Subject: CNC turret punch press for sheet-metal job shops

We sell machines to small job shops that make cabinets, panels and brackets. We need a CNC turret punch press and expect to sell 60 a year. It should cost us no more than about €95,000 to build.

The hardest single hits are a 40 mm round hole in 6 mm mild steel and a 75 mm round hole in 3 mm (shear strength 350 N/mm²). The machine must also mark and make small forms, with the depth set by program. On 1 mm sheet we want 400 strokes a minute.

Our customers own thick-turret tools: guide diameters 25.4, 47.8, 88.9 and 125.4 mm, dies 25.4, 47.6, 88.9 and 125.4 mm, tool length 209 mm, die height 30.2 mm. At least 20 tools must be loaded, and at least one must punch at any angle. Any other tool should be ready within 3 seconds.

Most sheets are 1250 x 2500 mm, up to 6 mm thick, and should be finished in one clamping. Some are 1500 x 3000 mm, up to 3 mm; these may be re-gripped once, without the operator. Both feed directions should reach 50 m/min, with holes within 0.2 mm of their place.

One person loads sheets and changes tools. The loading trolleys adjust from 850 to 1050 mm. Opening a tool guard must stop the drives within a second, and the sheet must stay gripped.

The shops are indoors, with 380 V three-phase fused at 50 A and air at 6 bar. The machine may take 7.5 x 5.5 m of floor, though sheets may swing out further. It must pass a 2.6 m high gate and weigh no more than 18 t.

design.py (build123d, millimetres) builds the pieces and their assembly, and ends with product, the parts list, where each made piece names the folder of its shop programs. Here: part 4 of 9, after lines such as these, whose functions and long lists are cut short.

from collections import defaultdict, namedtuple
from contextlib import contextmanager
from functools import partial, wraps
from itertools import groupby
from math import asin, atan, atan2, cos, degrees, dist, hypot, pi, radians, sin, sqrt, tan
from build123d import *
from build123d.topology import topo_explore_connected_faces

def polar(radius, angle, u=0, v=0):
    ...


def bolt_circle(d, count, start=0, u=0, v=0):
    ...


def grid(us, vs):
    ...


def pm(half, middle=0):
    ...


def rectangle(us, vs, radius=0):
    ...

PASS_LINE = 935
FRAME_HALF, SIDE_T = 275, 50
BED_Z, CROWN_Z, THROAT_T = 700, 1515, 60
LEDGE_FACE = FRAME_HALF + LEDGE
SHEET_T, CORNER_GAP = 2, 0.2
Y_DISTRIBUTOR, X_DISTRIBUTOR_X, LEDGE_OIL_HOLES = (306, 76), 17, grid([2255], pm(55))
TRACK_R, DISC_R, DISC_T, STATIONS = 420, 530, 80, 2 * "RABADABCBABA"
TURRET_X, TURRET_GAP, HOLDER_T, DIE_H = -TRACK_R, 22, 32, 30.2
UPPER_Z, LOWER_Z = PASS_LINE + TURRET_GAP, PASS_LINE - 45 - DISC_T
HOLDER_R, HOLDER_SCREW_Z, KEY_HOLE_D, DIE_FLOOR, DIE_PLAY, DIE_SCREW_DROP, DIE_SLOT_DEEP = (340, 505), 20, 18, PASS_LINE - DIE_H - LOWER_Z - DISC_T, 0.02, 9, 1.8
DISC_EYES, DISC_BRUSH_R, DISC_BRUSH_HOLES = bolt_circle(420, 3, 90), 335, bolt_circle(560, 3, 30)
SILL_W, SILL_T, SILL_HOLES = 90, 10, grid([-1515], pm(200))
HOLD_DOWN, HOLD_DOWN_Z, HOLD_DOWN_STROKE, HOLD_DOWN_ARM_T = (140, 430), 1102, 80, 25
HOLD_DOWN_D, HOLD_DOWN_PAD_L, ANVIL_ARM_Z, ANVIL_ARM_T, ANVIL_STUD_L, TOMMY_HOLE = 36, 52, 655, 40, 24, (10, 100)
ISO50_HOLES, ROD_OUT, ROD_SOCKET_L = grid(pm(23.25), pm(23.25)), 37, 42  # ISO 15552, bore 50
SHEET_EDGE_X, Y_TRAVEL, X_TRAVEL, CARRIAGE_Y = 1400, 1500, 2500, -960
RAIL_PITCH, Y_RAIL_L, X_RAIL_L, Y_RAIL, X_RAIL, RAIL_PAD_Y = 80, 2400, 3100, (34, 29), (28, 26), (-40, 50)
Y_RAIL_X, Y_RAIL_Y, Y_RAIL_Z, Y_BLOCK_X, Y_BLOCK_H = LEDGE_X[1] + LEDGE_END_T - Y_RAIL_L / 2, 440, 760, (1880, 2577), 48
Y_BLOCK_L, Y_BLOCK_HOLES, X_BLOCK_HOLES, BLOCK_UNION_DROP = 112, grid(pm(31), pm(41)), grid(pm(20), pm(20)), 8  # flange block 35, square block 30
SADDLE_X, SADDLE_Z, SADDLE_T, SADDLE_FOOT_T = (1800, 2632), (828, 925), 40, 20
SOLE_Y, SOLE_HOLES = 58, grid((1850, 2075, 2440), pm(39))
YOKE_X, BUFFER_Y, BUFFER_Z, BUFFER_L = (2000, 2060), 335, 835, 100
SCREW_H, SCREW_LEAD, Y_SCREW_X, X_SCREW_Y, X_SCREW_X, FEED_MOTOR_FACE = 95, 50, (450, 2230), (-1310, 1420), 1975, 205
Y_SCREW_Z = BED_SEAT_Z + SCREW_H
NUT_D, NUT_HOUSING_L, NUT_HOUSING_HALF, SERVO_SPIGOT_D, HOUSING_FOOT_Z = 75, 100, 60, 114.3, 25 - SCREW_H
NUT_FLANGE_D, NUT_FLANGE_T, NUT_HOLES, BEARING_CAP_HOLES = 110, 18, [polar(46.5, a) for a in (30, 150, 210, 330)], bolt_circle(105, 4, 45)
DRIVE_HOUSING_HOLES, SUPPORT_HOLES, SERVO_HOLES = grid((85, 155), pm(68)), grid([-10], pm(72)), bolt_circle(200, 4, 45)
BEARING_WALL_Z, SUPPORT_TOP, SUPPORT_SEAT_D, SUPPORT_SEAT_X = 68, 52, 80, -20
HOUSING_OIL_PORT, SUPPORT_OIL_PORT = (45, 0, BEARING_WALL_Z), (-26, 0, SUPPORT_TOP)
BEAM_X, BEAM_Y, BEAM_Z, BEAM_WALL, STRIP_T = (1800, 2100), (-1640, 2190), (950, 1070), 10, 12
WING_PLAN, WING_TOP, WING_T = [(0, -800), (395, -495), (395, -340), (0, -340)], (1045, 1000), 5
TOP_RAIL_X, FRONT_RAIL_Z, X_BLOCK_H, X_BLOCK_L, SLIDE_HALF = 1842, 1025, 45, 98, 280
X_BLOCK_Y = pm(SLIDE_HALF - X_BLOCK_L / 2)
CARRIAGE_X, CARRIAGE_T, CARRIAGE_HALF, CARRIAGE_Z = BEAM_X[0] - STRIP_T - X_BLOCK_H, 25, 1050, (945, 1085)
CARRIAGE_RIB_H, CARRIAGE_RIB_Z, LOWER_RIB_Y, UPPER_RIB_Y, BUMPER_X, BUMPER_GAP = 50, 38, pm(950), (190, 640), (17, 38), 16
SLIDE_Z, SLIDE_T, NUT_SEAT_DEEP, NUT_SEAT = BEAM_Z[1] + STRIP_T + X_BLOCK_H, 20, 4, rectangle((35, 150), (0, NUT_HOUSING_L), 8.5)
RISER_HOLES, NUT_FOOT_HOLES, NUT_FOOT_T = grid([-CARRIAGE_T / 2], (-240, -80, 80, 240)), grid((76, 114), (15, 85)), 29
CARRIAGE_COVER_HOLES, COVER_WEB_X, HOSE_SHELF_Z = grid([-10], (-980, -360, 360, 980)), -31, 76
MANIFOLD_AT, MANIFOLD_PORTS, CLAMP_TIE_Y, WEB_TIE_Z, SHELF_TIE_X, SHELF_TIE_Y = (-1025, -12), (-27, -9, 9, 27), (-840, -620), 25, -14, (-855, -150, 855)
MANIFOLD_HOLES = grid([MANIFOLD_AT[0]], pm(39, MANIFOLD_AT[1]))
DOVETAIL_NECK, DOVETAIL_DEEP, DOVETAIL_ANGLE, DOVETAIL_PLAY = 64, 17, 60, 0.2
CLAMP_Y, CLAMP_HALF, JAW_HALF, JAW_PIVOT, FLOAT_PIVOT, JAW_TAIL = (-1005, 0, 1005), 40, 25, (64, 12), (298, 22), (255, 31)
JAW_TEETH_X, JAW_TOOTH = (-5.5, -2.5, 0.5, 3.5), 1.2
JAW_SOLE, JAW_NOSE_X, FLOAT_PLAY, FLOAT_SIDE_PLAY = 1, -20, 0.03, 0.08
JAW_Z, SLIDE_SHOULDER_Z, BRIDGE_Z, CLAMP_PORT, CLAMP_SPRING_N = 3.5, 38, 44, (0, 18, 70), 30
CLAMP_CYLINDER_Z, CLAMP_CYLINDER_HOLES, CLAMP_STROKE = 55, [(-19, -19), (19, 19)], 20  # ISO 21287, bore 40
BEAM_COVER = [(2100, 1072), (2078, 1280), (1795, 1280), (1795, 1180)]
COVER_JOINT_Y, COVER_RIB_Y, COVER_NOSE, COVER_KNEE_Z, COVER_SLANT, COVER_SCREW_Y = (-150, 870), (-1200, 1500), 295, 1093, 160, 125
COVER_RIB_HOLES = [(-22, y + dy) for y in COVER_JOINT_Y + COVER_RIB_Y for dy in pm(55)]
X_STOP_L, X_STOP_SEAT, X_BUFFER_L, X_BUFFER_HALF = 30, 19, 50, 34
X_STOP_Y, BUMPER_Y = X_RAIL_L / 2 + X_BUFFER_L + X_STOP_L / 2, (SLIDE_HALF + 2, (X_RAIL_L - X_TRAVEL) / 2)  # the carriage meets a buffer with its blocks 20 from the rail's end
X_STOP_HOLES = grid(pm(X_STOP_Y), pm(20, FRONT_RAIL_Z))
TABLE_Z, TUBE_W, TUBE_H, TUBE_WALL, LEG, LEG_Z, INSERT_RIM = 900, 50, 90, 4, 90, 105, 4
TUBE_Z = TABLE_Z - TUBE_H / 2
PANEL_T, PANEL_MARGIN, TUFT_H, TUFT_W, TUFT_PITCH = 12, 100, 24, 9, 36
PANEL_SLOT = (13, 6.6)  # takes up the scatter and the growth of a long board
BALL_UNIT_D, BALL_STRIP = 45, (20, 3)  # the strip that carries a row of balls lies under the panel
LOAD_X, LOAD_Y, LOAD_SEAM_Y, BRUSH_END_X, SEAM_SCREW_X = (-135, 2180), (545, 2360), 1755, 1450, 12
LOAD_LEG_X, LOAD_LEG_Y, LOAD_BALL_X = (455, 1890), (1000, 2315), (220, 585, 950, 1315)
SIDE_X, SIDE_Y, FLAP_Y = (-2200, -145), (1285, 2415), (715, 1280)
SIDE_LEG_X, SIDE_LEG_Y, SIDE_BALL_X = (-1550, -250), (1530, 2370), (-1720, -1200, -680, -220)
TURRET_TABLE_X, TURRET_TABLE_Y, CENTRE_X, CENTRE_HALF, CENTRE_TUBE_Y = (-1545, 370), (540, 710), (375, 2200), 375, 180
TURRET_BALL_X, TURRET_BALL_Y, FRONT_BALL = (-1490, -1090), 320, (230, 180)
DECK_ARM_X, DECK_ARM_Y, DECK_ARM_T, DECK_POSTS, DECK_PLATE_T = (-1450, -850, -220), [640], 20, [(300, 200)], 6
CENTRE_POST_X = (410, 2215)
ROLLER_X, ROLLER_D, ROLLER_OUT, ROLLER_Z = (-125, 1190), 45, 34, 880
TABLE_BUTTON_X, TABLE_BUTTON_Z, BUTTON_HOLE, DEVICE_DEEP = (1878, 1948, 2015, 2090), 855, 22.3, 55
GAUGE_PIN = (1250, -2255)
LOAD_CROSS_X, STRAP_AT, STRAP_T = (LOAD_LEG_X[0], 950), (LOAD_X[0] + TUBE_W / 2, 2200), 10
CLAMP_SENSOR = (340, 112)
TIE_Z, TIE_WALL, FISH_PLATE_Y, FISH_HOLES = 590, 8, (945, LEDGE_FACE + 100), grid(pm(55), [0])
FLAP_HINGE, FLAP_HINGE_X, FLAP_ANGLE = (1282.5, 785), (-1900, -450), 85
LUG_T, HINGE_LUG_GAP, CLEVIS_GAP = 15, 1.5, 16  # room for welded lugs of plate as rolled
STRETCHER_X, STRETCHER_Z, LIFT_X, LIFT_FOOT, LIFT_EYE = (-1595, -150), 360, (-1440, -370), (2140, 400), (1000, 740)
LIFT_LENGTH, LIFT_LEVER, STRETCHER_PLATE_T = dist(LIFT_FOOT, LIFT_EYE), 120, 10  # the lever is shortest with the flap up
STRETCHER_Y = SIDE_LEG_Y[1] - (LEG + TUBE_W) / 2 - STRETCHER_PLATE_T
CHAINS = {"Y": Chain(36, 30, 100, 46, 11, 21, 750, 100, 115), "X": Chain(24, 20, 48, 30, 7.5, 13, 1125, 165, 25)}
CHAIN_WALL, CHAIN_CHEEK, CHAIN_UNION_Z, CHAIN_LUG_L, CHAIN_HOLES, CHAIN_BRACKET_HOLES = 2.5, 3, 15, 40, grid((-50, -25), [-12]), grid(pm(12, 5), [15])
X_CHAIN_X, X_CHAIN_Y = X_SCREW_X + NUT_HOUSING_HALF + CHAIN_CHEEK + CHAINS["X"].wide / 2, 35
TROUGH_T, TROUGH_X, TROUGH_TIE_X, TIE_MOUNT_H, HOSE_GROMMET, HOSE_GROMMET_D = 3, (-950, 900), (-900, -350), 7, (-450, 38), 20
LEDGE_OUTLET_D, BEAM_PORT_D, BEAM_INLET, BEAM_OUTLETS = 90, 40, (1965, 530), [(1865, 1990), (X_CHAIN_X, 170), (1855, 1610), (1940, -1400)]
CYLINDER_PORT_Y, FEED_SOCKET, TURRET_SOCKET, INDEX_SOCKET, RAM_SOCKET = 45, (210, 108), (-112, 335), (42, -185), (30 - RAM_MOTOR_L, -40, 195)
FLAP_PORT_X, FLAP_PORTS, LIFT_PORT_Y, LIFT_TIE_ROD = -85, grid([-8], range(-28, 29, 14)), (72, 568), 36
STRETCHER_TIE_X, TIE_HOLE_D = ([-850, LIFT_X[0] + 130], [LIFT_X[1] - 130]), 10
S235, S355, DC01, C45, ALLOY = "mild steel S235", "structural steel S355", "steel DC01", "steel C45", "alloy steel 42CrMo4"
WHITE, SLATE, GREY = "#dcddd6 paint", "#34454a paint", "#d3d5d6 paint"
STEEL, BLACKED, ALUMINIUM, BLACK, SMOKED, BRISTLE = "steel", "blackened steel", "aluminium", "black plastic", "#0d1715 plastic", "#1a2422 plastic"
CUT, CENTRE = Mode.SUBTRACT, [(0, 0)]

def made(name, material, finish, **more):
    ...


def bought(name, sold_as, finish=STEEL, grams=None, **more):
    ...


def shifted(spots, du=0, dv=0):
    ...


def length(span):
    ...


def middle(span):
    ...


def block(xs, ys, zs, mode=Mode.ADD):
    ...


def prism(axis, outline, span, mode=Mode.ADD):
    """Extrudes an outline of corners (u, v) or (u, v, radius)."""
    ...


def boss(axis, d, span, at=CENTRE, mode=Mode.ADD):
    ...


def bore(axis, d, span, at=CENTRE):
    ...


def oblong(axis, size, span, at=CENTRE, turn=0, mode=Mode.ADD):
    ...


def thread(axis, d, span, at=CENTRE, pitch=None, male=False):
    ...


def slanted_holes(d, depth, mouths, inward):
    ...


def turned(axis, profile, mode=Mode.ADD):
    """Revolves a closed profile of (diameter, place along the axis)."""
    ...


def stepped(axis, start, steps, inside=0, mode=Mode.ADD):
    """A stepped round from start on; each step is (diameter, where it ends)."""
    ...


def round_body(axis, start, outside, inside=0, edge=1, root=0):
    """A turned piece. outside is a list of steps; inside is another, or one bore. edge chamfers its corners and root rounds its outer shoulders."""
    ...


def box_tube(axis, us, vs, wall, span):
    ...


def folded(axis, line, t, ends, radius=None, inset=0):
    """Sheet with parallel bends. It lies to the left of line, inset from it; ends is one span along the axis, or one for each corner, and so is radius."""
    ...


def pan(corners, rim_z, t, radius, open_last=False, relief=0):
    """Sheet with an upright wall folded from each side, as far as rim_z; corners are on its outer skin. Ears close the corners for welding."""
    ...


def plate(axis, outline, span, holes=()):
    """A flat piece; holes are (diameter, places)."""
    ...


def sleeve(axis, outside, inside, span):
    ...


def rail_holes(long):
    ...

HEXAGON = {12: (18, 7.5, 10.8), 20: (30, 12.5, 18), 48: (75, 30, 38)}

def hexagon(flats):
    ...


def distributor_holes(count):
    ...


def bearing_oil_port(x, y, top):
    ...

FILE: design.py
@made("Screw support", C45, SLATE)
def make_screw_support():
    foot = HOUSING_FOOT_Z
    with BuildPart() as part:
        prism("X", [(-90, -SCREW_H), (90, -SCREW_H), (90, foot), (55, foot, 6), (55, SUPPORT_TOP, 25), (-55, SUPPORT_TOP, 25), (-55, foot, 6), (-90, foot)], (-35, 15))
        stepped("X", -35, [(68, SUPPORT_SEAT_X), (SUPPORT_SEAT_D, 15)], mode=CUT)  # housing seat 6208 or 3208; the bearing floats, so that the warm screw can grow
        bore("Z", 13.5, (-SCREW_H, foot), SUPPORT_HOLES)
        bearing_oil_port(*SUPPORT_OIL_PORT)
    return part.part


@bought("Feed coupling", "servo clamp coupling 30 x 35, outside 80", ALUMINIUM, 1200)
def make_feed_coupling():
    with BuildPart() as part:
        stepped("X", -50, [(80, -8), (70, 8), (80, 50)])
        stepped("X", -50, [(30, 0), (35, 50)], mode=CUT)
    return part.part


FEED_MOTOR = "AC servo motor 180, 380 V 4.4 kW, 28 N m, peak 72 N m, with absolute encoder"


@bought("Feed motor", FEED_MOTOR, "black paint", 21500)
def make_feed_motor():
    with BuildPart() as part:
        prism("X", rectangle(pm(88), pm(88), 10), (0, 20))
        prism("X", bolt_circle(186, 8, 22.5), (20, 210))
        stepped("X", -3.2, [(114.26, 0), (110, 255)])
        block(pm(14, FEED_SOCKET[0] - 28), (80, FEED_SOCKET[1] + 14), pm(14))
        boss("X", 23, pm(7, FEED_SOCKET[0] - 7), [(FEED_SOCKET[1], 0)])
        bore("X", 35.1, (-3.2, 100))
        bore("X", 13.5, (0, 20), SERVO_HOLES)
    return part.part


@bought("Feed motor shaft", FEED_MOTOR, grams=1350)
def make_feed_motor_shaft():
    return sleeve("X", 35, 0, (-79, 99.9))


# ---------------------------------------------------------------- Y slide, x = 0 at the saddles' front
@made("Saddle", S355, SLATE)
def make_saddle():
    long, high = length(SADDLE_X), length(SADDLE_Z)
    return plate("Y", [(0, 0), (long, 0), (long, high, 90), (0, high)], pm(SADDLE_T / 2), [(35, grid((362, 545, 728), [44]))])


@made("Saddle foot", S355, SLATE)
def make_saddle_foot():
    holes = [spot for x in Y_BLOCK_X for spot in shifted(Y_BLOCK_HOLES, x - SADDLE_X[0])]
    return plate("Z", rectangle((0, length(SADDLE_X)), pm(52)), (-SADDLE_FOOT_T, 0), [(11, holes)])


@made("Saddle sole", S355, SLATE)
def make_saddle_sole():
    return plate("Z", rectangle((0, length(BEAM_X) + WING_PLAN[1][0]), pm(SOLE_Y)), (0, BEAM_Z[0] - SADDLE_Z[1]), [(11, shifted(SOLE_HOLES, -SADDLE_X[0]))])


@made("Yoke", S355, SLATE)
def make_yoke():
    """About the Y screw. It dips under the two tubes of the centre table."""
    end, sill = Y_RAIL_Y - SADDLE_T / 2, SADDLE_Z[0] - Y_SCREW_Z
    half = [(375, -65), (375, sill), (end, sill), (end, 90), (CENTRE_TUBE_Y + 45, 90), (CENTRE_TUBE_Y + 35, 8, 8), (CENTRE_TUBE_Y - 35, 8, 8), (70, 75)]
    with BuildPart() as part:
        prism("X", half + [(-y, *rest) for y, *rest in reversed(half)], (-length(YOKE_X), 0))
        bore("X", NUT_D, (-length(YOKE_X), 0))
        thread("X", 10, (0, -25), NUT_HOLES)
        thread("X", 5, (0, -15), shifted(distributor_holes(9), *Y_DISTRIBUTOR))
    return part.part


@made("Stop lug", S355, SLATE)
def make_stop_lug():
    return plate("X", rectangle(pm(55), (0, 45)), (-60, 0))


# ---------------------------------------------------------------- cross beam, y = 0 on the frame's middle
@made("Beam tube", S355, SLATE)
def make_beam_tube():
    with BuildPart() as part:
        box_tube("Y", (0, length(BEAM_X)), (0, length(BEAM_Z)), BEAM_WALL, (BEAM_Y[0] + 6, BEAM_Y[1] - 6))
        thread("Z", 10, (0, BEAM_WALL), [spot for y in pm(Y_RAIL_Y) for spot in shifted(SOLE_HOLES[:4], -BEAM_X[0], y)])
        thread("Z", 6, (length(BEAM_Z), length(BEAM_Z) - BEAM_WALL), shifted(COVER_RIB_HOLES, length(BEAM_X)))
        thread("Z", 5, (length(BEAM_Z), length(BEAM_Z) - BEAM_WALL), [(X_CHAIN_X - BEAM_X[0] + v, X_CHAIN_Y - u) for u, v in CHAIN_HOLES])
        thread("Z", 12, (length(BEAM_Z), length(BEAM_Z) - BEAM_WALL), [(X_SCREW_X - BEAM_X[0] - v, y + u) for y, holes in zip(X_SCREW_Y, (SUPPORT_HOLES, DRIVE_HOUSING_HOLES)) for u, v in holes])
        thread("X", 8, (0, BEAM_WALL), shifted(X_STOP_HOLES, 0, -BEAM_Z[0]))
        bore("Z", BEAM_PORT_D, (0, BEAM_WALL), shifted([BEAM_INLET], -BEAM_X[0]))
        bore("Z", BEAM_PORT_D, (length(BEAM_Z), length(BEAM_Z) - BEAM_WALL), shifted(BEAM_OUTLETS, -BEAM_X[0]))
    return part.part


@made("Beam end", S235, SLATE)
def make_beam_end():
    return plate("Y", rectangle((0, length(BEAM_X)), (0, length(BEAM_Z)), 6), pm(3))


@made("Rail strip", S355, STEEL)
def make_rail_strip():
    with BuildPart() as part:
        prism("X", [(-25, 0), (14, 0), (14, 3), (25, 3), (25, -STRIP_T), (-25, -STRIP_T)], pm(X_RAIL_L / 2))  # rail bed 30 with its shoulder
        thread("Z", 8, (0, -STRIP_T), grid(rail_holes(X_RAIL_L), [0]))
    return part.part


@made("Housing pad", S355, SLATE)
def make_housing_pad():
    with BuildPart() as part:
        block((0, FEED_MOTOR_FACE), pm(90), (0, STRIP_T))
        thread("Z", 12, (STRIP_T, 0), DRIVE_HOUSING_HOLES)
    return part.part


@made("Support pad", S355, SLATE)
def make_support_pad():
    with BuildPart() as part:
        block((-35, 15), pm(90), (0, STRIP_T))
        thread("Z", 12, (STRIP_T, 0), SUPPORT_HOLES)
    return part.part


@made("X stop", S235, STEEL)
def make_x_stop():
    with BuildPart() as part:
        block((-38, 0), pm(X_STOP_L / 2), pm(X_BUFFER_HALF))
        bore("X", 9, (-38, 0), grid([0], pm(20)))
        bore("X", 15, (-38, -X_STOP_SEAT), grid([0], pm(20)))
    return part.part


@bought("X buffer", "polyurethane block buffer 34 x 68 x 50, 90 Shore A, bonded", "black rubber", 135, material="rubber PU")
def make_x_buffer():
    return plate("Y", rectangle((-38, -4), pm(X_BUFFER_HALF), 4), pm(X_BUFFER_L / 2))


@made("Wing base", S355, SLATE)
def make_wing_base():
    """Fills the mouth of a wing."""
    (_, root), (run, tip), (_, inner), _ = WING_PLAN
    slope, end = (tip - root) / run, run - WING_T
    heel = root + WING_T * hypot(1, slope)
    with BuildPart() as part:
        prism("Z", [(0, heel), (end, heel + slope * end), (end, inner - WING_T), (0, inner - WING_T)], pm(10))
        thread("Z", 10, pm(10), shifted(SOLE_HOLES[4:], -BEAM_X[1], -Y_RAIL_Y))
    return part.part


def wing(side):
    pan([(x, -side * y, WING_TOP[x > 0] - BEAM_Z[0]) for x, y in WING_PLAN], 0, WING_T, WING_T, open_last=True, relief=WING_T / 2)


@made("Near wing", S235, SLATE)
def make_near_wing():
    with BuildPart() as part:
        wing(-1)
    return part.part


@made("Far wing", S235, SLATE)
def make_far_wing():
    with BuildPart() as part:
        wing(1)
    return part.part


def cover_nose(z):
    return COVER_NOSE * (z - COVER_KNEE_Z) / (BEAM_COVER[1][1] - COVER_KNEE_Z)


def cover_seam(z):
    (_, low), (_, top) = BEAM_COVER[:2]
    return COVER_SLANT * ((z - low) / (top - low) - 0.5)


COVER_LINE = shifted(BEAM_COVER, -BEAM_X[1], -BEAM_Z[1])
COVER_NORMAL = Vector(COVER_LINE[1][1] - COVER_LINE[0][1], 0, COVER_LINE[0][0] - COVER_LINE[1][0]).normalized()


def cover_screws(y):
    (x0, z0), (x1, z1) = COVER_LINE[:2]
    return [(x0 + (x1 - x0) * f, y, z0 + (z1 - z0) * f) for f in (0.22, 0.72)]


def beam_cover(ends, joints_y, rib_y=None):
    """About the beam's rear top edge. Its front stays open for the X slide."""
    with BuildPart() as part:
        folded("Y", COVER_LINE, SHEET_T, ends)
        block((-400, 10), BEAM_Y, (0, 300), Mode.INTERSECT)
        slanted_holes(6.6, 4, [spot for y in joints_y for spot in cover_screws(y)], -COVER_NORMAL)
        if rib_y:
            bore("Z", 6.6, (200, 220), grid((-250, -90), [rib_y]))
    return part.part

@made("Near beam cover", DC01, WHITE)
def make_near_beam_cover():
    return beam_cover([(BEAM_Y[0] + cover_nose(z), COVER_JOINT_Y[0] - cover_seam(z) - 1) for _, z in BEAM_COVER], [COVER_JOINT_Y[0] - COVER_SCREW_Y], COVER_RIB_Y[0])


@made("Middle beam cover", DC01, SLATE)
def make_middle_beam_cover():
    return beam_cover([(COVER_JOINT_Y[0] - cover_seam(z) + 1, COVER_JOINT_Y[1] + cover_seam(z) - 1) for _, z in BEAM_COVER], [COVER_JOINT_Y[0] + COVER_SCREW_Y, COVER_JOINT_Y[1] - COVER_SCREW_Y])


@made("Far beam cover", DC01, WHITE)
def make_far_beam_cover():
    return beam_cover([(COVER_JOINT_Y[1] + cover_seam(z) + 1, BEAM_Y[1] - cover_nose(z)) for _, z in BEAM_COVER], [COVER_JOINT_Y[1] + COVER_SCREW_Y], COVER_RIB_Y[1])


def cover_end():
    (rear, low), (top_rear, top), (front, _) = COVER_LINE[:3]
    line = [(COVER_NOSE - 5, top - 3.2), (0, COVER_KNEE_Z - BEAM_Z[1]), (0, low)]
    folded("X", line, SHEET_T, [(front + SHEET_T, rear + (top_rear - rear) * (z - low) / (top - low) - SHEET_T - 0.1) for _, z in line])


@made("Near cover end", DC01, WHITE)
def make_near_cover_end():
    with BuildPart() as part:
        cover_end()
    return part.part


@made("Far cover end", DC01, WHITE)
def make_far_cover_end():
    with BuildPart() as part:
        cover_end()
        mirror(about=Plane.XZ, mode=Mode.REPLACE)
    return part.part


@made("Cover rib", S235, SLATE)
def make_cover_rib():
    (x0, z0), (x1, z1) = COVER_LINE[:2]
    heel = x0 - (x1 - x0) * (z0 + SHEET_T) / (z1 - z0)
    with BuildPart() as part:
        folded("Y", [(-34, -SHEET_T), (heel, -SHEET_T), (x1, z1), (-285, z1)], 4, pm(COVER_SCREW_Y + 15), inset=SHEET_T)
        bore("Z", 6.6, (0, 4), shifted(COVER_RIB_HOLES[:2], 0, -COVER_JOINT_Y[0]))
        slanted_holes(6, 8, [spot for y in pm(COVER_SCREW_Y) for spot in cover_screws(y)], -COVER_NORMAL)  # M6
        thread("Z", 6, (z1 - SHEET_T, z1 - SHEET_T - 4), grid((-250, -90), [0]))
    return part.part


# ---------------------------------------------------------------- carriage, x = 0 on its back, y = 0 at its middle
def dovetail(deep):
    half = DOVETAIL_NECK / 2 + deep / tan(radians(DOVETAIL_ANGLE))
    return [(0, -DOVETAIL_NECK / 2), (0, DOVETAIL_NECK / 2), (-deep, half), (-deep, -half)]


def carriage_channel():
    """The room between the ribs; the two bumpers that cross it straddle the rail."""
    return [rectangle(ys, pm(CARRIAGE_RIB_Z), 8.5) for ys in ((-CARRIAGE_HALF - 20, -BUMPER_Y[1]), pm(BUMPER_Y[0]), (BUMPER_Y[1], CARRIAGE_HALF + 20))]


@made("Carriage", C45, STEEL)
def make_carriage():
    """z = 0 on the middle of the front rail and of the dovetail. Ribs on its back, either side of the rail, make it a channel."""
    (low, high), riser = (z - FRONT_RAIL_Z for z in CARRIAGE_Z), SLIDE_Z - FRONT_RAIL_Z
    holes = [spot for y in X_BLOCK_Y for spot in shifted(X_BLOCK_HOLES, y)]
    with BuildPart() as part:
        block((-CARRIAGE_T, 0), pm(CARRIAGE_HALF), (low, high))
        block((-CARRIAGE_T, 0), pm(SLIDE_HALF), (high, riser))
        prism("Y", shifted(dovetail(DOVETAIL_DEEP), -CARRIAGE_T), pm(CARRIAGE_HALF))
        block((0, CARRIAGE_RIB_H), LOWER_RIB_Y, (low, -CARRIAGE_RIB_Z))
        for end in (-1, 1):
            block((0, CARRIAGE_RIB_H), [end * y for y in UPPER_RIB_Y], (CARRIAGE_RIB_Z, high))
        block((0, BUMPER_X[1]), pm(BUMPER_Y[1] + 10), pm(CARRIAGE_RIB_Z))
        for outline in carriage_channel():
            prism("X", outline, (0, BUMPER_X[1]), CUT)
        block(BUMPER_X, pm(CARRIAGE_HALF), pm(BUMPER_GAP), CUT)
        bore("X", 9, (-15, 0), holes)
        bore("X", 15, (-45, -15), holes)
        thread("Z", 10, (riser, riser - 35), RISER_HOLES)
        thread("Z", 6, (high, high - 18), CARRIAGE_COVER_HOLES)
        thread("X", 5, (0, -19), MANIFOLD_HOLES)
    return part.part


@made("X slide plate", C45, STEEL)
def make_x_slide_plate():
    rail_x = TOP_RAIL_X - CARRIAGE_X
    with BuildPart() as part:
        block((-CARRIAGE_T, rail_x + 32), pm(SLIDE_HALF), (0, SLIDE_T))
        bore("Z", 9, (0, SLIDE_T), [spot for y in X_BLOCK_Y for spot in shifted(X_BLOCK_HOLES, rail_x, y)])
        bore("Z", 11, (0, SLIDE_T), RISER_HOLES)
        bore("Z", 18, (10, SLIDE_T), RISER_HOLES)
        prism("Z", NUT_SEAT, (SLIDE_T - NUT_SEAT_DEEP, SLIDE_T), CUT)  # its walls take the screw's thrust and its moment
        thread("Z", 12, (SLIDE_T - NUT_SEAT_DEEP, 0), NUT_FOOT_HOLES)
        thread("Z", 5, (0, SLIDE_T), [(X_DISTRIBUTOR_X, y) for y, _ in distributor_holes(4)])
    return part.part


@made("X nut housing", C45, BLACKED)
def make_x_nut_housing():
    """About the X screw."""
    seat, reach, half, chain = SLIDE_Z + SLIDE_T - NUT_SEAT_DEEP - BEAM_Z[1] - STRIP_T - SCREW_H, CARRIAGE_X - X_SCREW_X, NUT_HOUSING_HALF, CHAINS["X"]
    chain_y, chain_z = X_CHAIN_Y - chain.lower + chain.upper - CARRIAGE_Y, chain.high + 2 * chain.radius - STRIP_T - SCREW_H
    with BuildPart() as part:
        prism("Y", [(reach + 48, seat), (-85, seat, 6), (-half, -55), (half, -55), (half, 55, 15), (-half, 55, 15), (-105, seat + NUT_FOOT_T, 10), (reach + 48, seat + NUT_FOOT_T)], (0, NUT_HOUSING_L))
        stepped("Y", 0, [(NUT_D + 2, NUT_HOUSING_L / 2), (NUT_D, NUT_HOUSING_L)], mode=CUT)
        thread("Y", 10, (NUT_HOUSING_L, NUT_HOUSING_L - 25), NUT_HOLES)
        bore("Z", 13.5, (seat, seat + NUT_FOOT_T), shifted(NUT_FOOT_HOLES, reach))
        thread("X", 5, (half, half - 14), [(chain_y - x, chain_z + z) for x, z in CHAIN_BRACKET_HOLES])
    return part.part


@made("Carriage cover", DC01, WHITE)
def make_carriage_cover():
    with BuildPart() as part:
        folded("Y", [(-49, 120), (-40, 130), (-14, 130), (6, HOSE_SHELF_Z), (COVER_WEB_X, HOSE_SHELF_Z), (COVER_WEB_X, 0), (0, 0)], 1.5, pm(CARRIAGE_HALF), 5)
        bore("X", HOSE_GROMMET_D, (COVER_WEB_X, 0), [HOSE_GROMMET])
        oblong("X", (10, 3), pm(3, COVER_WEB_X), grid(CLAMP_TIE_Y[1:], pm(5, WEB_TIE_Z)), mode=CUT)
        oblong("Z", (10, 3), pm(3, HOSE_SHELF_Z), grid(pm(3.5, SHELF_TIE_X), SHELF_TIE_Y), 90, CUT)
        block((-40, 0), pm(SLIDE_HALF + 3), (0, 9), CUT)
        bore("Z", 6.6, (0, 3), CARRIAGE_COVER_HOLES)
    return part.part


@bought("Air manifold", "air manifold, 4 push-in ports 8", BLACK, 120)
def make_air_manifold():
    with BuildPart() as part:
        block((0, 16), pm(15), pm(45))
        boss("Y", 13, (-24, 24), grid([8], MANIFOLD_PORTS))
        bore("X", 5.5, (0, 16), grid([0], pm(39)))
        bore("X", 9.5, (11, 16), grid([0], pm(39)))
    return part.part


# ---------------------------------------------------------------- sheet clamps, x = 0 at the sheet's edge, z = 0 on the pass line
CLAMP_BACK, CLAMP_DOVETAIL_Z = CARRIAGE_X - CARRIAGE_T - SHEET_EDGE_X, FRONT_RAIL_Z - PASS_LINE


@made("Clamp slide", ALLOY, "zinc steel")
def make_clamp_slide():
    front = CLAMP_BACK - 34
    with BuildPart() as part:
        block((front, CLAMP_BACK - 2), pm(CLAMP_HALF), (SLIDE_SHOULDER_Z, 145))
        block((front, CLAMP_BACK - 6), pm(JAW_HALF - FLOAT_SIDE_PLAY / 2), (9, SLIDE_SHOULDER_Z))
        prism("Y", shifted(dovetail(DOVETAIL_DEEP + DOVETAIL_PLAY), CLAMP_BACK, CLAMP_DOVETAIL_Z), pm(CLAMP_HALF), CUT)
        bore("Y", 8 + FLOAT_PLAY, pm(JAW_HALF), [FLOAT_PIVOT])
        thread("X", 8, (front, front + 17), [(0, 122)])
    return part.part


@made("Clamp body", ALLOY, "zinc steel")
def make_clamp_body():
    """The lower jaw, with two cheeks and the bridge that carries the cylinder. Its sole rides on the brushes, and a ramp leads the sheet onto it.
    Its heels bear under the carriage, so that it doesn't sink onto the dies."""
    bridge, r, heel_x, heel_z = pm(26, JAW_TAIL[0]), 8.5, CLAMP_BACK + CARRIAGE_T, CARRIAGE_Z[0] - PASS_LINE
    with BuildPart() as part:
        prism("Y", [(JAW_NOSE_X, JAW_SOLE), (FLOAT_PIVOT[0], JAW_SOLE), (heel_x, JAW_SOLE + 1.5), (heel_x, heel_z), (CLAMP_BACK - 9, heel_z, r), (CLAMP_BACK - 9, 35), (bridge[1], 35, r),
                    (bridge[1], CLAMP_CYLINDER_Z), (200, CLAMP_CYLINDER_Z), (200, 33, r), (150, 33), (122, 20, r), (40, 20), (34, 12, r), (0, 12), (0, JAW_Z), (-8, JAW_Z),
                    (JAW_NOSE_X, JAW_SOLE + 0.2)], pm(CLAMP_HALF))
        prism("Z", rectangle((-30, bridge[0]), pm(JAW_HALF), r), (JAW_Z, CLAMP_CYLINDER_Z), CUT)
        prism("Z", rectangle((68, heel_x + 20), pm(JAW_HALF), r), (0, BRIDGE_Z), CUT)
        bore("Y", 8, pm(CLAMP_HALF), [JAW_PIVOT, FLOAT_PIVOT, JAW_TAIL])
        bore("Z", 20, (BRIDGE_Z, CLAMP_CYLINDER_Z), [(JAW_TAIL[0], 0)])
        thread("Z", 5, (CLAMP_CYLINDER_Z, BRIDGE_Z), shifted(CLAMP_CYLINDER_HOLES, JAW_TAIL[0]))
    return part.part


def jaw_grooves():
    return [[(x - JAW_TOOTH - 1, JAW_Z - 1), (x + JAW_TOOTH + 1, JAW_Z - 1), (x, JAW_Z + JAW_TOOTH)] for x in JAW_TEETH_X]


@made("Clamp jaw", ALLOY, "zinc steel")
def make_clamp_jaw():
    with BuildPart() as part:
        prism("Y", [(-8, JAW_Z), (6, JAW_Z), (10, 6, 10), (56, 5), (120, 8.5), (268, 23), (268, 40), (240, 40), (122, 20, 10), (40, 20), (-8, 9)], pm(JAW_HALF - 0.1))
        for outline in jaw_grooves():
            prism("Y", outline, pm(JAW_HALF), CUT)  # teeth that bite the sheet
        oblong("Z", (60, 17), (0, 45), [(268, 0)], mode=CUT)
        bore("Y", 8.05, pm(JAW_HALF), [JAW_PIVOT])
        oblong("Y", (12, 6.05), pm(JAW_HALF), [JAW_TAIL], mode=CUT)
    return part.part


CLAMP_CYLINDER = "compact air cylinder ISO 21287 40 x 20, 6 bar, single-acting with return spring, with rod eye"


@bought("Clamp cylinder", CLAMP_CYLINDER, ALUMINIUM, 330)
def make_clamp_cylinder():
    with BuildPart() as part:
        prism("Z", rectangle(pm(26), pm(26), 6), (0, 55))
        boss("Z", 12, (55, CLAMP_PORT[2]), [CLAMP_PORT[:2]])
        bore("Z", 16.1, (0, 48))
        bore("Z", 5.5, (0, 55), CLAMP_CYLINDER_HOLES)
        bore("Z", 9, (50, 55), CLAMP_CYLINDER_HOLES)
    return part.part


@bought("Clamp rod", CLAMP_CYLINDER, "chrome", 90)
def make_clamp_rod():
    eye = JAW_TAIL[1] - CLAMP_CYLINDER_Z
    with BuildPart() as part:
        boss("Z", 16, (eye - 7, 48))
        bore("Y", 6, pm(8), [(0, eye)])
    return part.part


# ---------------------------------------------------------------- tables
def table_tube(long, mitred=False, wall=TUBE_WALL):
    """A frame member along x; the long side of a mitred one is toward -y."""
    box_tube("X", pm(TUBE_W / 2), pm(TUBE_H / 2), wall, pm(long / 2))
    for end in (-1, 1) if mitred else ():
        prism("Z", [(end * (long / 2 + 1), -TUBE_W / 2 - 1), (end * (long / 2 + 1), TUBE_W / 2 + 1), (end * (long / 2 - TUBE_W - 1), TUBE_W / 2 + 1)], pm(TUBE_H), CUT)


def table_member(long, mitred=False, tapped=(), rows=(0,)):
    with BuildPart() as part:
        table_tube(long, mitred)
        if tapped:
            thread("Z", 6, (TUBE_H / 2, TUBE_H / 2 - TUBE_WALL), grid(tapped, rows))
    return part.part


def panel_rows(span, count):
    return [span[0] + length(span) * (k + 0.5) / count for k in range(count)]


def panel_screws(wide):
    """Where a panel's screws lie along a cross member, from the panel's middle."""
    return [*pm(wide / 2 - PANEL_MARGIN), *([0] if wide > 1000 else [])]


def ball_rows(wide):
    return panel_rows(pm(wide / 2), round(wide / 600))


LOAD_SCREW_X, SIDE_SCREW_X = (LOAD_X[0] + TUBE_W / 2, BRUSH_END_X - SEAM_SCREW_X), (SIDE_X[0] + TUBE_W / 2, SIDE_X[1] - TUBE_W / 2)
LOAD_PANEL_Y = (LOAD_Y[0], LOAD_SEAM_Y), (LOAD_SEAM_Y, LOAD_Y[1])
# The loading tables' cross members are drilled alike from both ends, so that they serve either table.
LOAD_SCREW_Y = sorted({end * (middle(ys) + y - middle(LOAD_Y)) for ys in LOAD_PANEL_Y for y in panel_screws(length(ys)) for end in (-1, 1)})


@made("Loading front rail", S235, SLATE)
def make_loading_front_rail():
    buttons = [(x - middle(LOAD_X), TABLE_BUTTON_Z - TUBE_Z) for x in TABLE_BUTTON_X]
    with BuildPart() as part:
        table_tube(length(LOAD_X), True)
        bore("Y", BUTTON_HOLE, (-TUBE_W / 2, 0), buttons)  # 22 hole
        bore("Y", 40, (0, TUBE_W / 2), buttons)
        thread("Y", 8, (-TUBE_W / 2, TUBE_WALL - TUBE_W / 2), [(x + dx - middle(LOAD_X), ROLLER_Z - 15 - TUBE_Z) for x in (ROLLER_X[0] - 5, ROLLER_X[1]) for dx in (25, 45)])
    return part.part


@made("Loading long rail", S235, SLATE)
def make_loading_long_rail():
    return table_member(length(LOAD_X), True)


@made("Loading end rail", S235, SLATE)
def make_loading_end_rail():
    with BuildPart() as part:
        add(table_member(length(LOAD_Y), True, LOAD_SCREW_Y))
        thread("Z", 8, (-TUBE_H / 2, TUBE_WALL - TUBE_H / 2), grid(pm(STRAP_AT[1] - middle(LOAD_Y)), [0]))
    return part.part


@made("Loading cross rail", S235, SLATE)
def make_loading_cross_rail():
    return table_member(length(LOAD_Y) - 2 * TUBE_W)


@made("Seam rail", S235, SLATE)
def make_seam_rail():
    """Lies under the seam between the brush panels and the smooth plate."""
    return table_member(length(LOAD_Y) - 2 * TUBE_W, False, LOAD_SCREW_Y, pm(SEAM_SCREW_X))


LEG_RAIL_X = (BRUSH_END_X + TUBE_W / 2, LOAD_X[1] - TUBE_W)


@made("Leg rail", S235, SLATE)
def make_leg_rail():
    return table_member(length(LEG_RAIL_X))


@made("Side long rail", S235, SLATE)
def make_side_long_rail():
    return table_member(length(SIDE_X), True)


@made("Side end rail", S235, SLATE)
def make_side_end_rail():
    return table_member(length(SIDE_Y), True, panel_screws(length(SIDE_Y)))


@made("Side cross rail", S235, SLATE)
def make_side_cross_rail():
    return table_member(length(SIDE_Y) - 2 * TUBE_W)


@made("Flap end rail", S235, SLATE)
def make_flap_end_rail():
    return table_member(length(FLAP_Y), True, panel_screws(length(FLAP_Y)))


@made("Flap cross rail", S235, SLATE)
def make_flap_cross_rail():
    return table_member(length(FLAP_Y) - 2 * TUBE_W)


STRETCHER_TIE_HOLES = grid([x - middle(STRETCHER_X) for xs in STRETCHER_TIE_X for x in xs], pm(9))


@made("Stretcher", S235, SLATE)
def make_stretcher():
    with BuildPart() as part:
        table_tube(length(STRETCHER_X))
        bore("Z", TIE_HOLE_D, (0, TUBE_H / 2), STRETCHER_TIE_HOLES)  # for the hoses' ties
    return part.part


@made("Stretcher plate", S235, SLATE)
def make_stretcher_plate():
    return plate("Y", rectangle(pm(65), pm(100), 4), pm(STRETCHER_PLATE_T / 2))


def table_leg(wall=TUBE_WALL):
    box_tube("Z", pm(LEG / 2), pm(LEG / 2), wall, (INSERT_RIM, TABLE_Z - TUBE_H - LEG_Z))


@made("Table leg", S235, SLATE)
def make_table_leg():
    with BuildPart() as part:
        table_leg()
    return part.part


@made("Tied leg", S235, SLATE)
def make_tied_leg():
    with BuildPart() as part:
        table_leg(TIE_WALL)
        thread("X", 8, (LEG / 2, LEG / 2 - TIE_WALL), [(0, TIE_Z - LEG_Z)])
    return part.part


def levelling_foot(wall):
    """The stud turns in a threaded insert, which is driven into the leg."""
    with BuildPart() as part:
        turned("Z", [(0, 0), (105, 0), (105, 16), (96, 25), (50, 34), (30, 38), (30, 56), (20, 56), (20, 160), (0, 160)])
        prism("Z", hexagon(HEXAGON[20][0]), (LEG_Z - HEXAGON[20][2], LEG_Z))
        prism("Z", rectangle(pm(LEG / 2 - 1), pm(LEG / 2 - 1), 1.5 * wall), (LEG_Z, LEG_Z + INSERT_RIM))
        prism("Z", rectangle(pm(LEG / 2 - wall + 0.03), pm(LEG / 2 - wall + 0.03), wall), (LEG_Z + INSERT_RIM, LEG_Z + 40))
    return part.part


LEVELLING_FOOT = "levelling foot 105 with stud M20 x 120, lock nut and ribbed insert for tube 90 x 90"


@bought("Levelling foot", f"{LEVELLING_FOOT} x {TUBE_WALL}", "chrome", 1400)
def make_levelling_foot():
    return levelling_foot(TUBE_WALL)


@bought("Tied leg foot", f"{LEVELLING_FOOT} x {TIE_WALL}", "chrome", 1350)
def make_tied_leg_foot():
    return levelling_foot(TIE_WALL)


@made("Table tie", S235, SLATE)
def make_table_tie():
    span = (LEDGE_FACE + 5, LOAD_LEG_Y[0] - LEG / 2)
    with BuildPart() as part:
        table_tube(length(span), wall=TIE_WALL)
        for side in (-1, 1):
            thread("Y", 8, (side * TUBE_W / 2, side * (TUBE_W / 2 - TIE_WALL)), grid([y - middle(span) for y in (*pm(55, FISH_PLATE_Y[1]), FISH_PLATE_Y[0] - 55)], [0]))
    return part.part


@made("Fish plate", S235, SLATE)
def make_fish_plate():
    return plate("X", rectangle(pm(100), pm(55)), (0, 10), [(9, FISH_HOLES)])


@made("Table strap", S235, SLATE)
def make_table_strap():
    """Joins a side table to its loading table, under which it reaches: the two stay level, and a load on the flap can't lift the outer legs"""
    return plate("Z", rectangle((SIDE_X[1] - TUBE_W + 5 - STRAP_AT[0], TUBE_W / 2 - 5), pm(40), 5), (-STRAP_T, 0), [(9, CENTRE)])


SMOOTH_HOLES = [(x, LOAD_SCREW_Y[k]) for x, rows in ((SEAM_SCREW_X, (0, 3, 7)), (LOAD_X[1] - TUBE_W / 2 - BRUSH_END_X, (0, 4, 7))) for k in rows]


@made("Smooth plate", "stainless steel 304", "stainless steel")
def make_smooth_plate():
    return plate("Z", rectangle((2, LOAD_X[1] - BRUSH_END_X - 6), pm(length(LOAD_Y) / 2 - 6), 5), (0, 2), [(6.6, SMOOTH_HOLES)])


def tuft_row(xs):
    corners = [(x + side * TUFT_W / 2, z) for x in xs for side, z in ((-1, 1), (-1, TUFT_H), (1, TUFT_H), (1, 1))][1:-1]
    return plate("Y", [(corners[0][0], 0), *corners, (corners[-1][0], 0)], pm(TUFT_W / 2))


def brush_panel(outline, screws_at, balls_at, openings=(), strips_y=(), slotted=False):
    """A plastic board with rows of nylon tufts; openings are (diameter, place). slotted: the first screw locates it, and the others sit in slots that point to that one."""
    holes = [(6.6, spot) for spot in screws_at] + [(BALL_UNIT_D, spot) for spot in balls_at] + list(openings)
    columns, rows = (panel_rows((min(us), max(us)), int((max(us) - min(us)) / TUFT_PITCH)) for us in zip(*outline))
    board = Face(Wire.make_polygon(outline))

    def has_tuft(x, y):
        return all(dist((x, y), spot) > max(d / 2 + 12, 0.65 * TUFT_PITCH) for d, spot in holes) and (len(outline) == 4 or all(board.is_inside(corner) for corner in grid(pm(TUFT_W, x), pm(TUFT_W, y))))
    with BuildPart() as part:
        prism("Z", outline, (0, PANEL_T))
        for d, spot in holes:
            if slotted and spot in screws_at[1:]:
                run = Vector(spot) - Vector(screws_at[0])
                oblong("Z", PANEL_SLOT, (0, PANEL_T), [spot], degrees(atan2(run.Y, run.X)), CUT)
            else:
                bore("Z", d, (0, PANEL_T), [spot])
        for y in strips_y:
            first, *_, last = (u for u, v in balls_at if v == y)
            block((first, last), pm(BALL_STRIP[0] / 2 + 1, y), (0, BALL_STRIP[1]), CUT)
        add([Pos(0, y, PANEL_T) * tuft_row(list(run)) for y in rows for tufted, run in groupby(columns, lambda x: has_tuft(x, y)) if tufted])
    return part.part


def table_panel(xs, ys, cross_x, ball_x, openings=()):
    wide = length(ys)
    screws_at, balls_at = (shifted(spots, -xs[0]) for spots in (grid(cross_x, panel_screws(wide)), grid(ball_x, ball_rows(wide))))
    return brush_panel([corner[:2] for corner in rectangle((3, length(xs) - 3), pm(wide / 2 - 1))], screws_at, balls_at, openings, ball_rows(wide), slotted=True)


@bought("Inner brush panel", "nylon brush panel 1580 x 1208", BRISTLE, 24000, material="PP")
def make_inner_brush_panel():
    return table_panel((LOAD_X[0], BRUSH_END_X), LOAD_PANEL_Y[0], LOAD_SCREW_X, LOAD_BALL_X)


@bought("Loading brush panel", "nylon brush panel 1580 x 603", BRISTLE, 12000, material="PP")
def make_loading_brush_panel():
    return table_panel((LOAD_X[0], BRUSH_END_X), LOAD_PANEL_Y[1], LOAD_SCREW_X, LOAD_BALL_X)


@bought("Gauge brush panel", "nylon brush panel 1580 x 603 with pin hole", BRISTLE, 12000, material="PP")
def make_gauge_brush_panel():
    return table_panel((LOAD_X[0], BRUSH_END_X), LOAD_PANEL_Y[1], LOAD_SCREW_X, LOAD_BALL_X, [(34, (GAUGE_PIN[0] - LOAD_X[0], GAUGE_PIN[1] + middle(LOAD_PANEL_Y[1])))])


@bought("Side brush panel", "nylon brush panel 2050 x 1128", BRISTLE, 29000, material="PP")
def make_side_brush_panel():
    return table_panel(SIDE_X, SIDE_Y, SIDE_SCREW_X, SIDE_BALL_X)


@bought("Flap brush panel", "nylon brush panel 2050 x 563", BRISTLE, 14500, material="PP")
def make_flap_brush_panel():
    return table_panel(SIDE_X, FLAP_Y, SIDE_SCREW_X, SIDE_BALL_X)


def turret_table(side):
    """Outline, screws and ball transfers of one half of the table round the lower disc, about the turret's axis."""
    (left, right), (narrow, wide) = TURRET_TABLE_X, TURRET_TABLE_Y
    lists = ([(left, 1), (right, 1), (right, narrow), (LOAD_X[0] - 5, narrow), (LOAD_X[0] - 5, wide), (left, wide)],
             grid(DECK_ARM_X, DECK_ARM_Y) + SILL_HOLES[1:] + DECK_POSTS, [*grid(TURRET_BALL_X, [TURRET_BALL_Y]), FRONT_BALL])
    return [[(x - TURRET_X, side * y) for x, y in spots] for spots in lists]


def turret_openings(side):
    return [(2 * HOLDER_R[1] + 12, (0, 0)), (HOLD_DOWN_D + 3, (HOLD_DOWN[0] - TURRET_X, side * HOLD_DOWN[1]))]


def clamp_sensor_spot(side):
    return CLAMP_SENSOR[0] - TURRET_X, side * CLAMP_SENSOR[1]


@bought("Near turret brush panel", "nylon brush panel 1915 x 710, cut round the turret, left hand", BRISTLE, 9500, material="PP")
def make_near_turret_brush_panel():
    return brush_panel(*turret_table(-1), [*turret_openings(-1), (14, clamp_sensor_spot(-1))], [-TURRET_BALL_Y])


@bought("Far turret brush panel", "nylon brush panel 1915 x 710, cut round the turret, right hand", BRISTLE, 9500, material="PP")
def make_far_turret_brush_panel():
    return brush_panel(*turret_table(1), turret_openings(1), [TURRET_BALL_Y])


CENTRE_SCREW_X = (120, 1740)


@bought("Centre brush panel", "nylon brush panel 1825 x 750", BRISTLE, 17000, material="PP")
def make_centre_brush_panel():
    return brush_panel([corner[:2] for corner in rectangle((0, length(CENTRE_X)), pm(CENTRE_HALF))], grid(CENTRE_SCREW_X, pm(CENTRE_TUBE_Y)), [], slotted=True)


@bought("Disc brush panel", "nylon brush panel, round 670, on a spacer board", BRISTLE, 7000, material="PP")
def make_disc_brush_panel():
    """Fills the lower disc inside the die holders; it is notched for the two belts."""
    half = [(210, 55), *(polar(DISC_BRUSH_R, a) for a in range(10, 171, 8)), (-210, 55)]
    outline, spacer = half + [(-x, -y) for x, y in half], (LOWER_Z + DISC_T - TABLE_Z, 0)
    with BuildPart() as part:
        prism("Z", outline, spacer)
        bore("Z", 160, spacer)
        bore("Z", 6.6, spacer, DISC_BRUSH_HOLES)
        add(brush_panel(outline, DISC_BRUSH_HOLES, []))
    return part.part


def ball_transfer():
    with BuildPart() as part:
        turned("Z", [(0, 0), (BALL_UNIT_D, 0), (BALL_UNIT_D, PANEL_T + 17), (30, PANEL_T + 21), (0, PANEL_T + 21)])
        with Locations((0, 0, PANEL_T + TUFT_H - 11)):
            Sphere(11)
    return part.part


def ball_strip(xs):
    with BuildPart() as part:
        block((0, xs[-1] - xs[0]), pm(BALL_STRIP[0] / 2), (0, BALL_STRIP[1]))
        add([Pos(x - xs[0], 0, 0) * ball_transfer() for x in xs])
    return part.part


@bought("Ball transfer", "press-in ball transfer unit 22", "chrome", 190)
def make_ball_transfer():
    return ball_transfer()


@bought("Loading ball strip", "strip of four ball transfer units 22, 1140 long", "chrome", 1200)
def make_loading_ball_strip():
    return ball_strip(LOAD_BALL_X)


@bought("Side ball strip", "strip of four ball transfer units 22, 1545 long", "chrome", 1400)
def make_side_ball_strip():
    return ball_strip(SIDE_BALL_X)


@bought("Turret ball strip", "strip of two ball transfer units 22, 445 long", "chrome", 550)
def make_turret_ball_strip():
    return ball_strip(TURRET_BALL_X)


@made("Turret deck", S235, SLATE)
def make_turret_deck():
    outline, screws_at, _ = turret_table(1)
    with BuildPart() as part:
        add(plate("Z", outline, pm(DECK_PLATE_T / 2), [(6.6, screws_at), *((d, [at]) for d, at in turret_openings(1))]))
        thread("Z", 12, pm(DECK_PLATE_T / 2), [clamp_sensor_spot(1)], 1)
    return part.part


@made("Deck arm", S235, WHITE)
def make_deck_arm():
    """y = 0 on the frame's face, z = 0 under the deck."""
    inner, outer = FRAME_HALF - 550, FRAME_HALF - 700
    with BuildPart() as part:
        prism("X", [(0, -400), (0, -205), (inner, -205, 15), (inner, 0), (outer, 0), (outer, -130), (outer + 90, -270, 40)], pm(DECK_ARM_T / 2))
        thread("Z", 6, (0, -18), [(0, FRAME_HALF - y) for y in DECK_ARM_Y])
    return part.part


@made("Deck post", S235, WHITE)
def make_deck_post():
    high = TABLE_Z - DECK_PLATE_T - BED_Z
    with BuildPart() as part:
        boss("Z", 30, (0, high))
        thread("Z", 6, (high, high - 18))
    return part.part


@made("Centre post", S235, WHITE)
def make_centre_post():
    high = TABLE_Z - TUBE_H - BED_Z
    with BuildPart() as part:
        boss("Z", 40, (0, high))
        thread("Z", 10, (high, high - 25))
    return part.part


@made("Centre rail", S235, SLATE)
def make_centre_rail():
    posts = grid([x - CENTRE_X[0] for x in CENTRE_POST_X], [0])
    with BuildPart() as part:
        box_tube("X", pm(TUBE_W / 2), pm(TUBE_H / 2), TUBE_WALL, (0, posts[1][0] + 35))
        bore("Z", 11, (-TUBE_H / 2, 0), posts)
        bore("Z", 20, (0, TUBE_H / 2), posts)
        thread("Z", 6, (TUBE_H / 2, TUBE_H / 2 - TUBE_WALL), grid(CENTRE_SCREW_X, [0]))
    return part.part


@made("Roller bracket", S235, SLATE)
def make_roller_bracket():
    """About the roller's axis."""
    with BuildPart() as part:
        folded("Z", [(58, ROLLER_OUT), (0, ROLLER_OUT), (0, -16)], 5, (-30, 15))
        bore("X", 12.2, (0, 5))
        bore("Y", 9, (0, ROLLER_OUT), grid((25, 45), [-15]))
    return part.part


@bought("Roller spindle", "stainless conveyor roller 45 x 1315 with ball bearings", grams=1200)
def make_roller_spindle():
    with BuildPart() as part:
        stepped("X", -5, [(12, 0), (20, 3), (14, length(ROLLER_X) - 3), (20, length(ROLLER_X)), (12, length(ROLLER_X) + 10)])
    return part.part


@bought("Edge roller", "stainless conveyor roller 45 x 1315 with ball bearings", "chrome", 2400)
def make_edge_roller():
    return sleeve("X", ROLLER_D, 14.1, (3.1, length(ROLLER_X) - 3.1))


@made("Gauge plate", S235, SLATE)
def make_gauge_plate():
    return plate("Z", rectangle(pm(42), (-95, 42), 6), (0, 12), [(41, CENTRE), (9, ISO50_HOLES)])  # ISO mounting 50


@made("Gauge pin", ALLOY, STEEL, threads=True)
def make_gauge_pin():
    with BuildPart() as part:
        round_body("Z", 0, [(30, 95)], edge=2)
        thread("Z", 16, (0, ROD_SOCKET_L), pitch=1.5)
    return part.part


@made("Flap hinge lug", S235, SLATE)
def make_flap_hinge_lug():
    top = TABLE_Z - TUBE_H - FLAP_HINGE[1]
    return plate("X", [(-48, top), (-8, top), (18, 8, 10), (18, -18, 15), (-22, -18, 15), (-48, 10)], pm(LUG_T / 2), [(16, CENTRE)])


@bought("Clevis pin", "clevis pin 16 with spring clip", grams=70)
def make_clevis_pin():
    with BuildPart() as part:
        stepped("X", -36, [(15.98, 0), (25, 4)])
    return part.part


@made("Lift foot lug", S235, SLATE)
def make_lift_foot_lug():
    back = LIFT_FOOT[0] - STRETCHER_Y + TUBE_W / 2
    low, high = pm(36, STRETCHER_Z - LIFT_FOOT[1])
    return plate("X", [(back, low), (18, -22, 15), (18, 20, 15), (-20, 18), (back, high)], pm(LUG_T / 2), [(16, CENTRE)])


@made("Lift eye lug", S235, SLATE)
def make_lift_eye_lug():
    top = TABLE_Z - TUBE_H - LIFT_EYE[1]
    return plate("X", [(-45, top), (45, top), (16, -18, 12), (-16, -18, 12)], pm(LUG_T / 2), [(16, CENTRE)])


def clevis(way):
    """A fork about the pin at the origin, with its root toward way * y."""
    prism("X", [(way * 48, -16), (way * 48, 16), (-way * 16, 16, 15), (-way * 16, -16, 15)], pm(16))
    block(pm(CLEVIS_GAP / 2), (-way * 16, way * 36), pm(16), CUT)  # slot of a DIN 71752 fork 16
    bore("X", 16, pm(16))


LIFT_CYLINDER = "air cylinder ISO 15552 80 x 400, 6 bar, with clevises and pilot check valves"


@bought("Flap cylinder", LIFT_CYLINDER, "#55585c paint", 5600)
def make_flap_cylinder():
    with BuildPart() as part:
        clevis(1)
        for span in ((48, 95), (545, 590)):
            prism("Y", rectangle(pm(47), pm(47), 8), span)
        boss("Y", 86, (95, 545))
        boss("Y", 10, (95, 545), grid(pm(LIFT_TIE_ROD), pm(LIFT_TIE_ROD)))
        boss("Y", 45, (590, 622))
        boss("Z", 18, (47, 70), grid([0], LIFT_PORT_Y))
        bore("Y", 25.1, (110, 622))
    return part.part


@bought("Flap cylinder rod", LIFT_CYLINDER, "chrome", 2800)
def make_flap_cylinder_rod():
    with BuildPart() as part:
        clevis(-1)
        boss("Y", 25, (510 - LIFT_LENGTH, -48))
    return part.part


def panel_device(head):
    """A 22 mm device: z = 0 on the panel's face; head is its profile above the bezel."""
    with BuildPart() as part:
        turned("Z", [(0, -DEVICE_DEEP), (20, -DEVICE_DEEP), (20, 0), (30, 0), (30, 5), *head])
        thread("Z", 22, (0, -18), pitch=1, male=True)
    return part.part


FLUSH_HEAD = [(28, 10), (23, 10), (22, 12), (0, 12)]


@bought("Red button", "push button 22 mm, red, 24 V", "#d42a35 plastic", 45)
def make_red_button():
    return panel_device(FLUSH_HEAD)


@bought("Green button", "push button 22 mm, green, lit, 24 V", "#1c9a68 plastic", 45)
def make_green_button():
    return panel_device(FLUSH_HEAD)


@bought("Stop button", "emergency stop button 22 mm, head 40, two break contacts, 24 V", "#d42a35 plastic", 70)
def make_stop_button():
    return panel_device([(24, 8), (24, 18), (42, 18), (42, 27), (32, 33), (0, 35)])


@bought("Selector switch", "key selector switch 22 mm, 24 V", BLACK, 55)
def make_selector_switch():
    return panel_device([(26, 12), (14, 14), (12, 28), (0, 28)])


@bought("Blanking plug", "snap-in blanking plug for a 22 mm hole", "#4a585c plastic", 6)
def make_blanking_plug():
    with BuildPart() as part:
        turned("Z", [(0, 0), (19, 0), (19, -10), (21, -10), (23.3, -TUBE_WALL), (22, -TUBE_WALL), (22, 0), (30, 0), (30, 5), (0, 5)])
    return part.part


@bought("Device nut", "fixing nut M22x1 for panel devices", BLACK, 4)
def make_device_nut():
    with BuildPart() as part:
        prism("Z", bolt_circle(31, 8), (-7, 0))
        thread("Z", 22, (0, -7), pitch=1)
    return part.part

@bought("Flap valve", "hand lever air valve 4/3, with twin push-in outlets 8", "#77775a paint", 600)
def make_flap_valve():
    with BuildPart() as part:
        prism("Y", rectangle((-75, 25), pm(42), 10), (-16, 0))
        boss("Y", 64, (-45, -16), [(-35, 0)])
        boss("Z", 10, (-70, 0), [(-35, -35)])
        boss("X", 12, (FLAP_PORT_X, -75), FLAP_PORTS)
        bore("Y", 5.5, (-16, 0), grid([10], pm(28)))
    return part.part


@made("Valve leg", S235, SLATE)
def make_valve_leg():
    with BuildPart() as part:
        table_leg()
        thread("Y", 5, (-LEG / 2, TUBE_WALL - LEG / 2), grid([0], pm(28, 600)))
    return part.part


PEDAL = "foot switch with hood, 24 V"
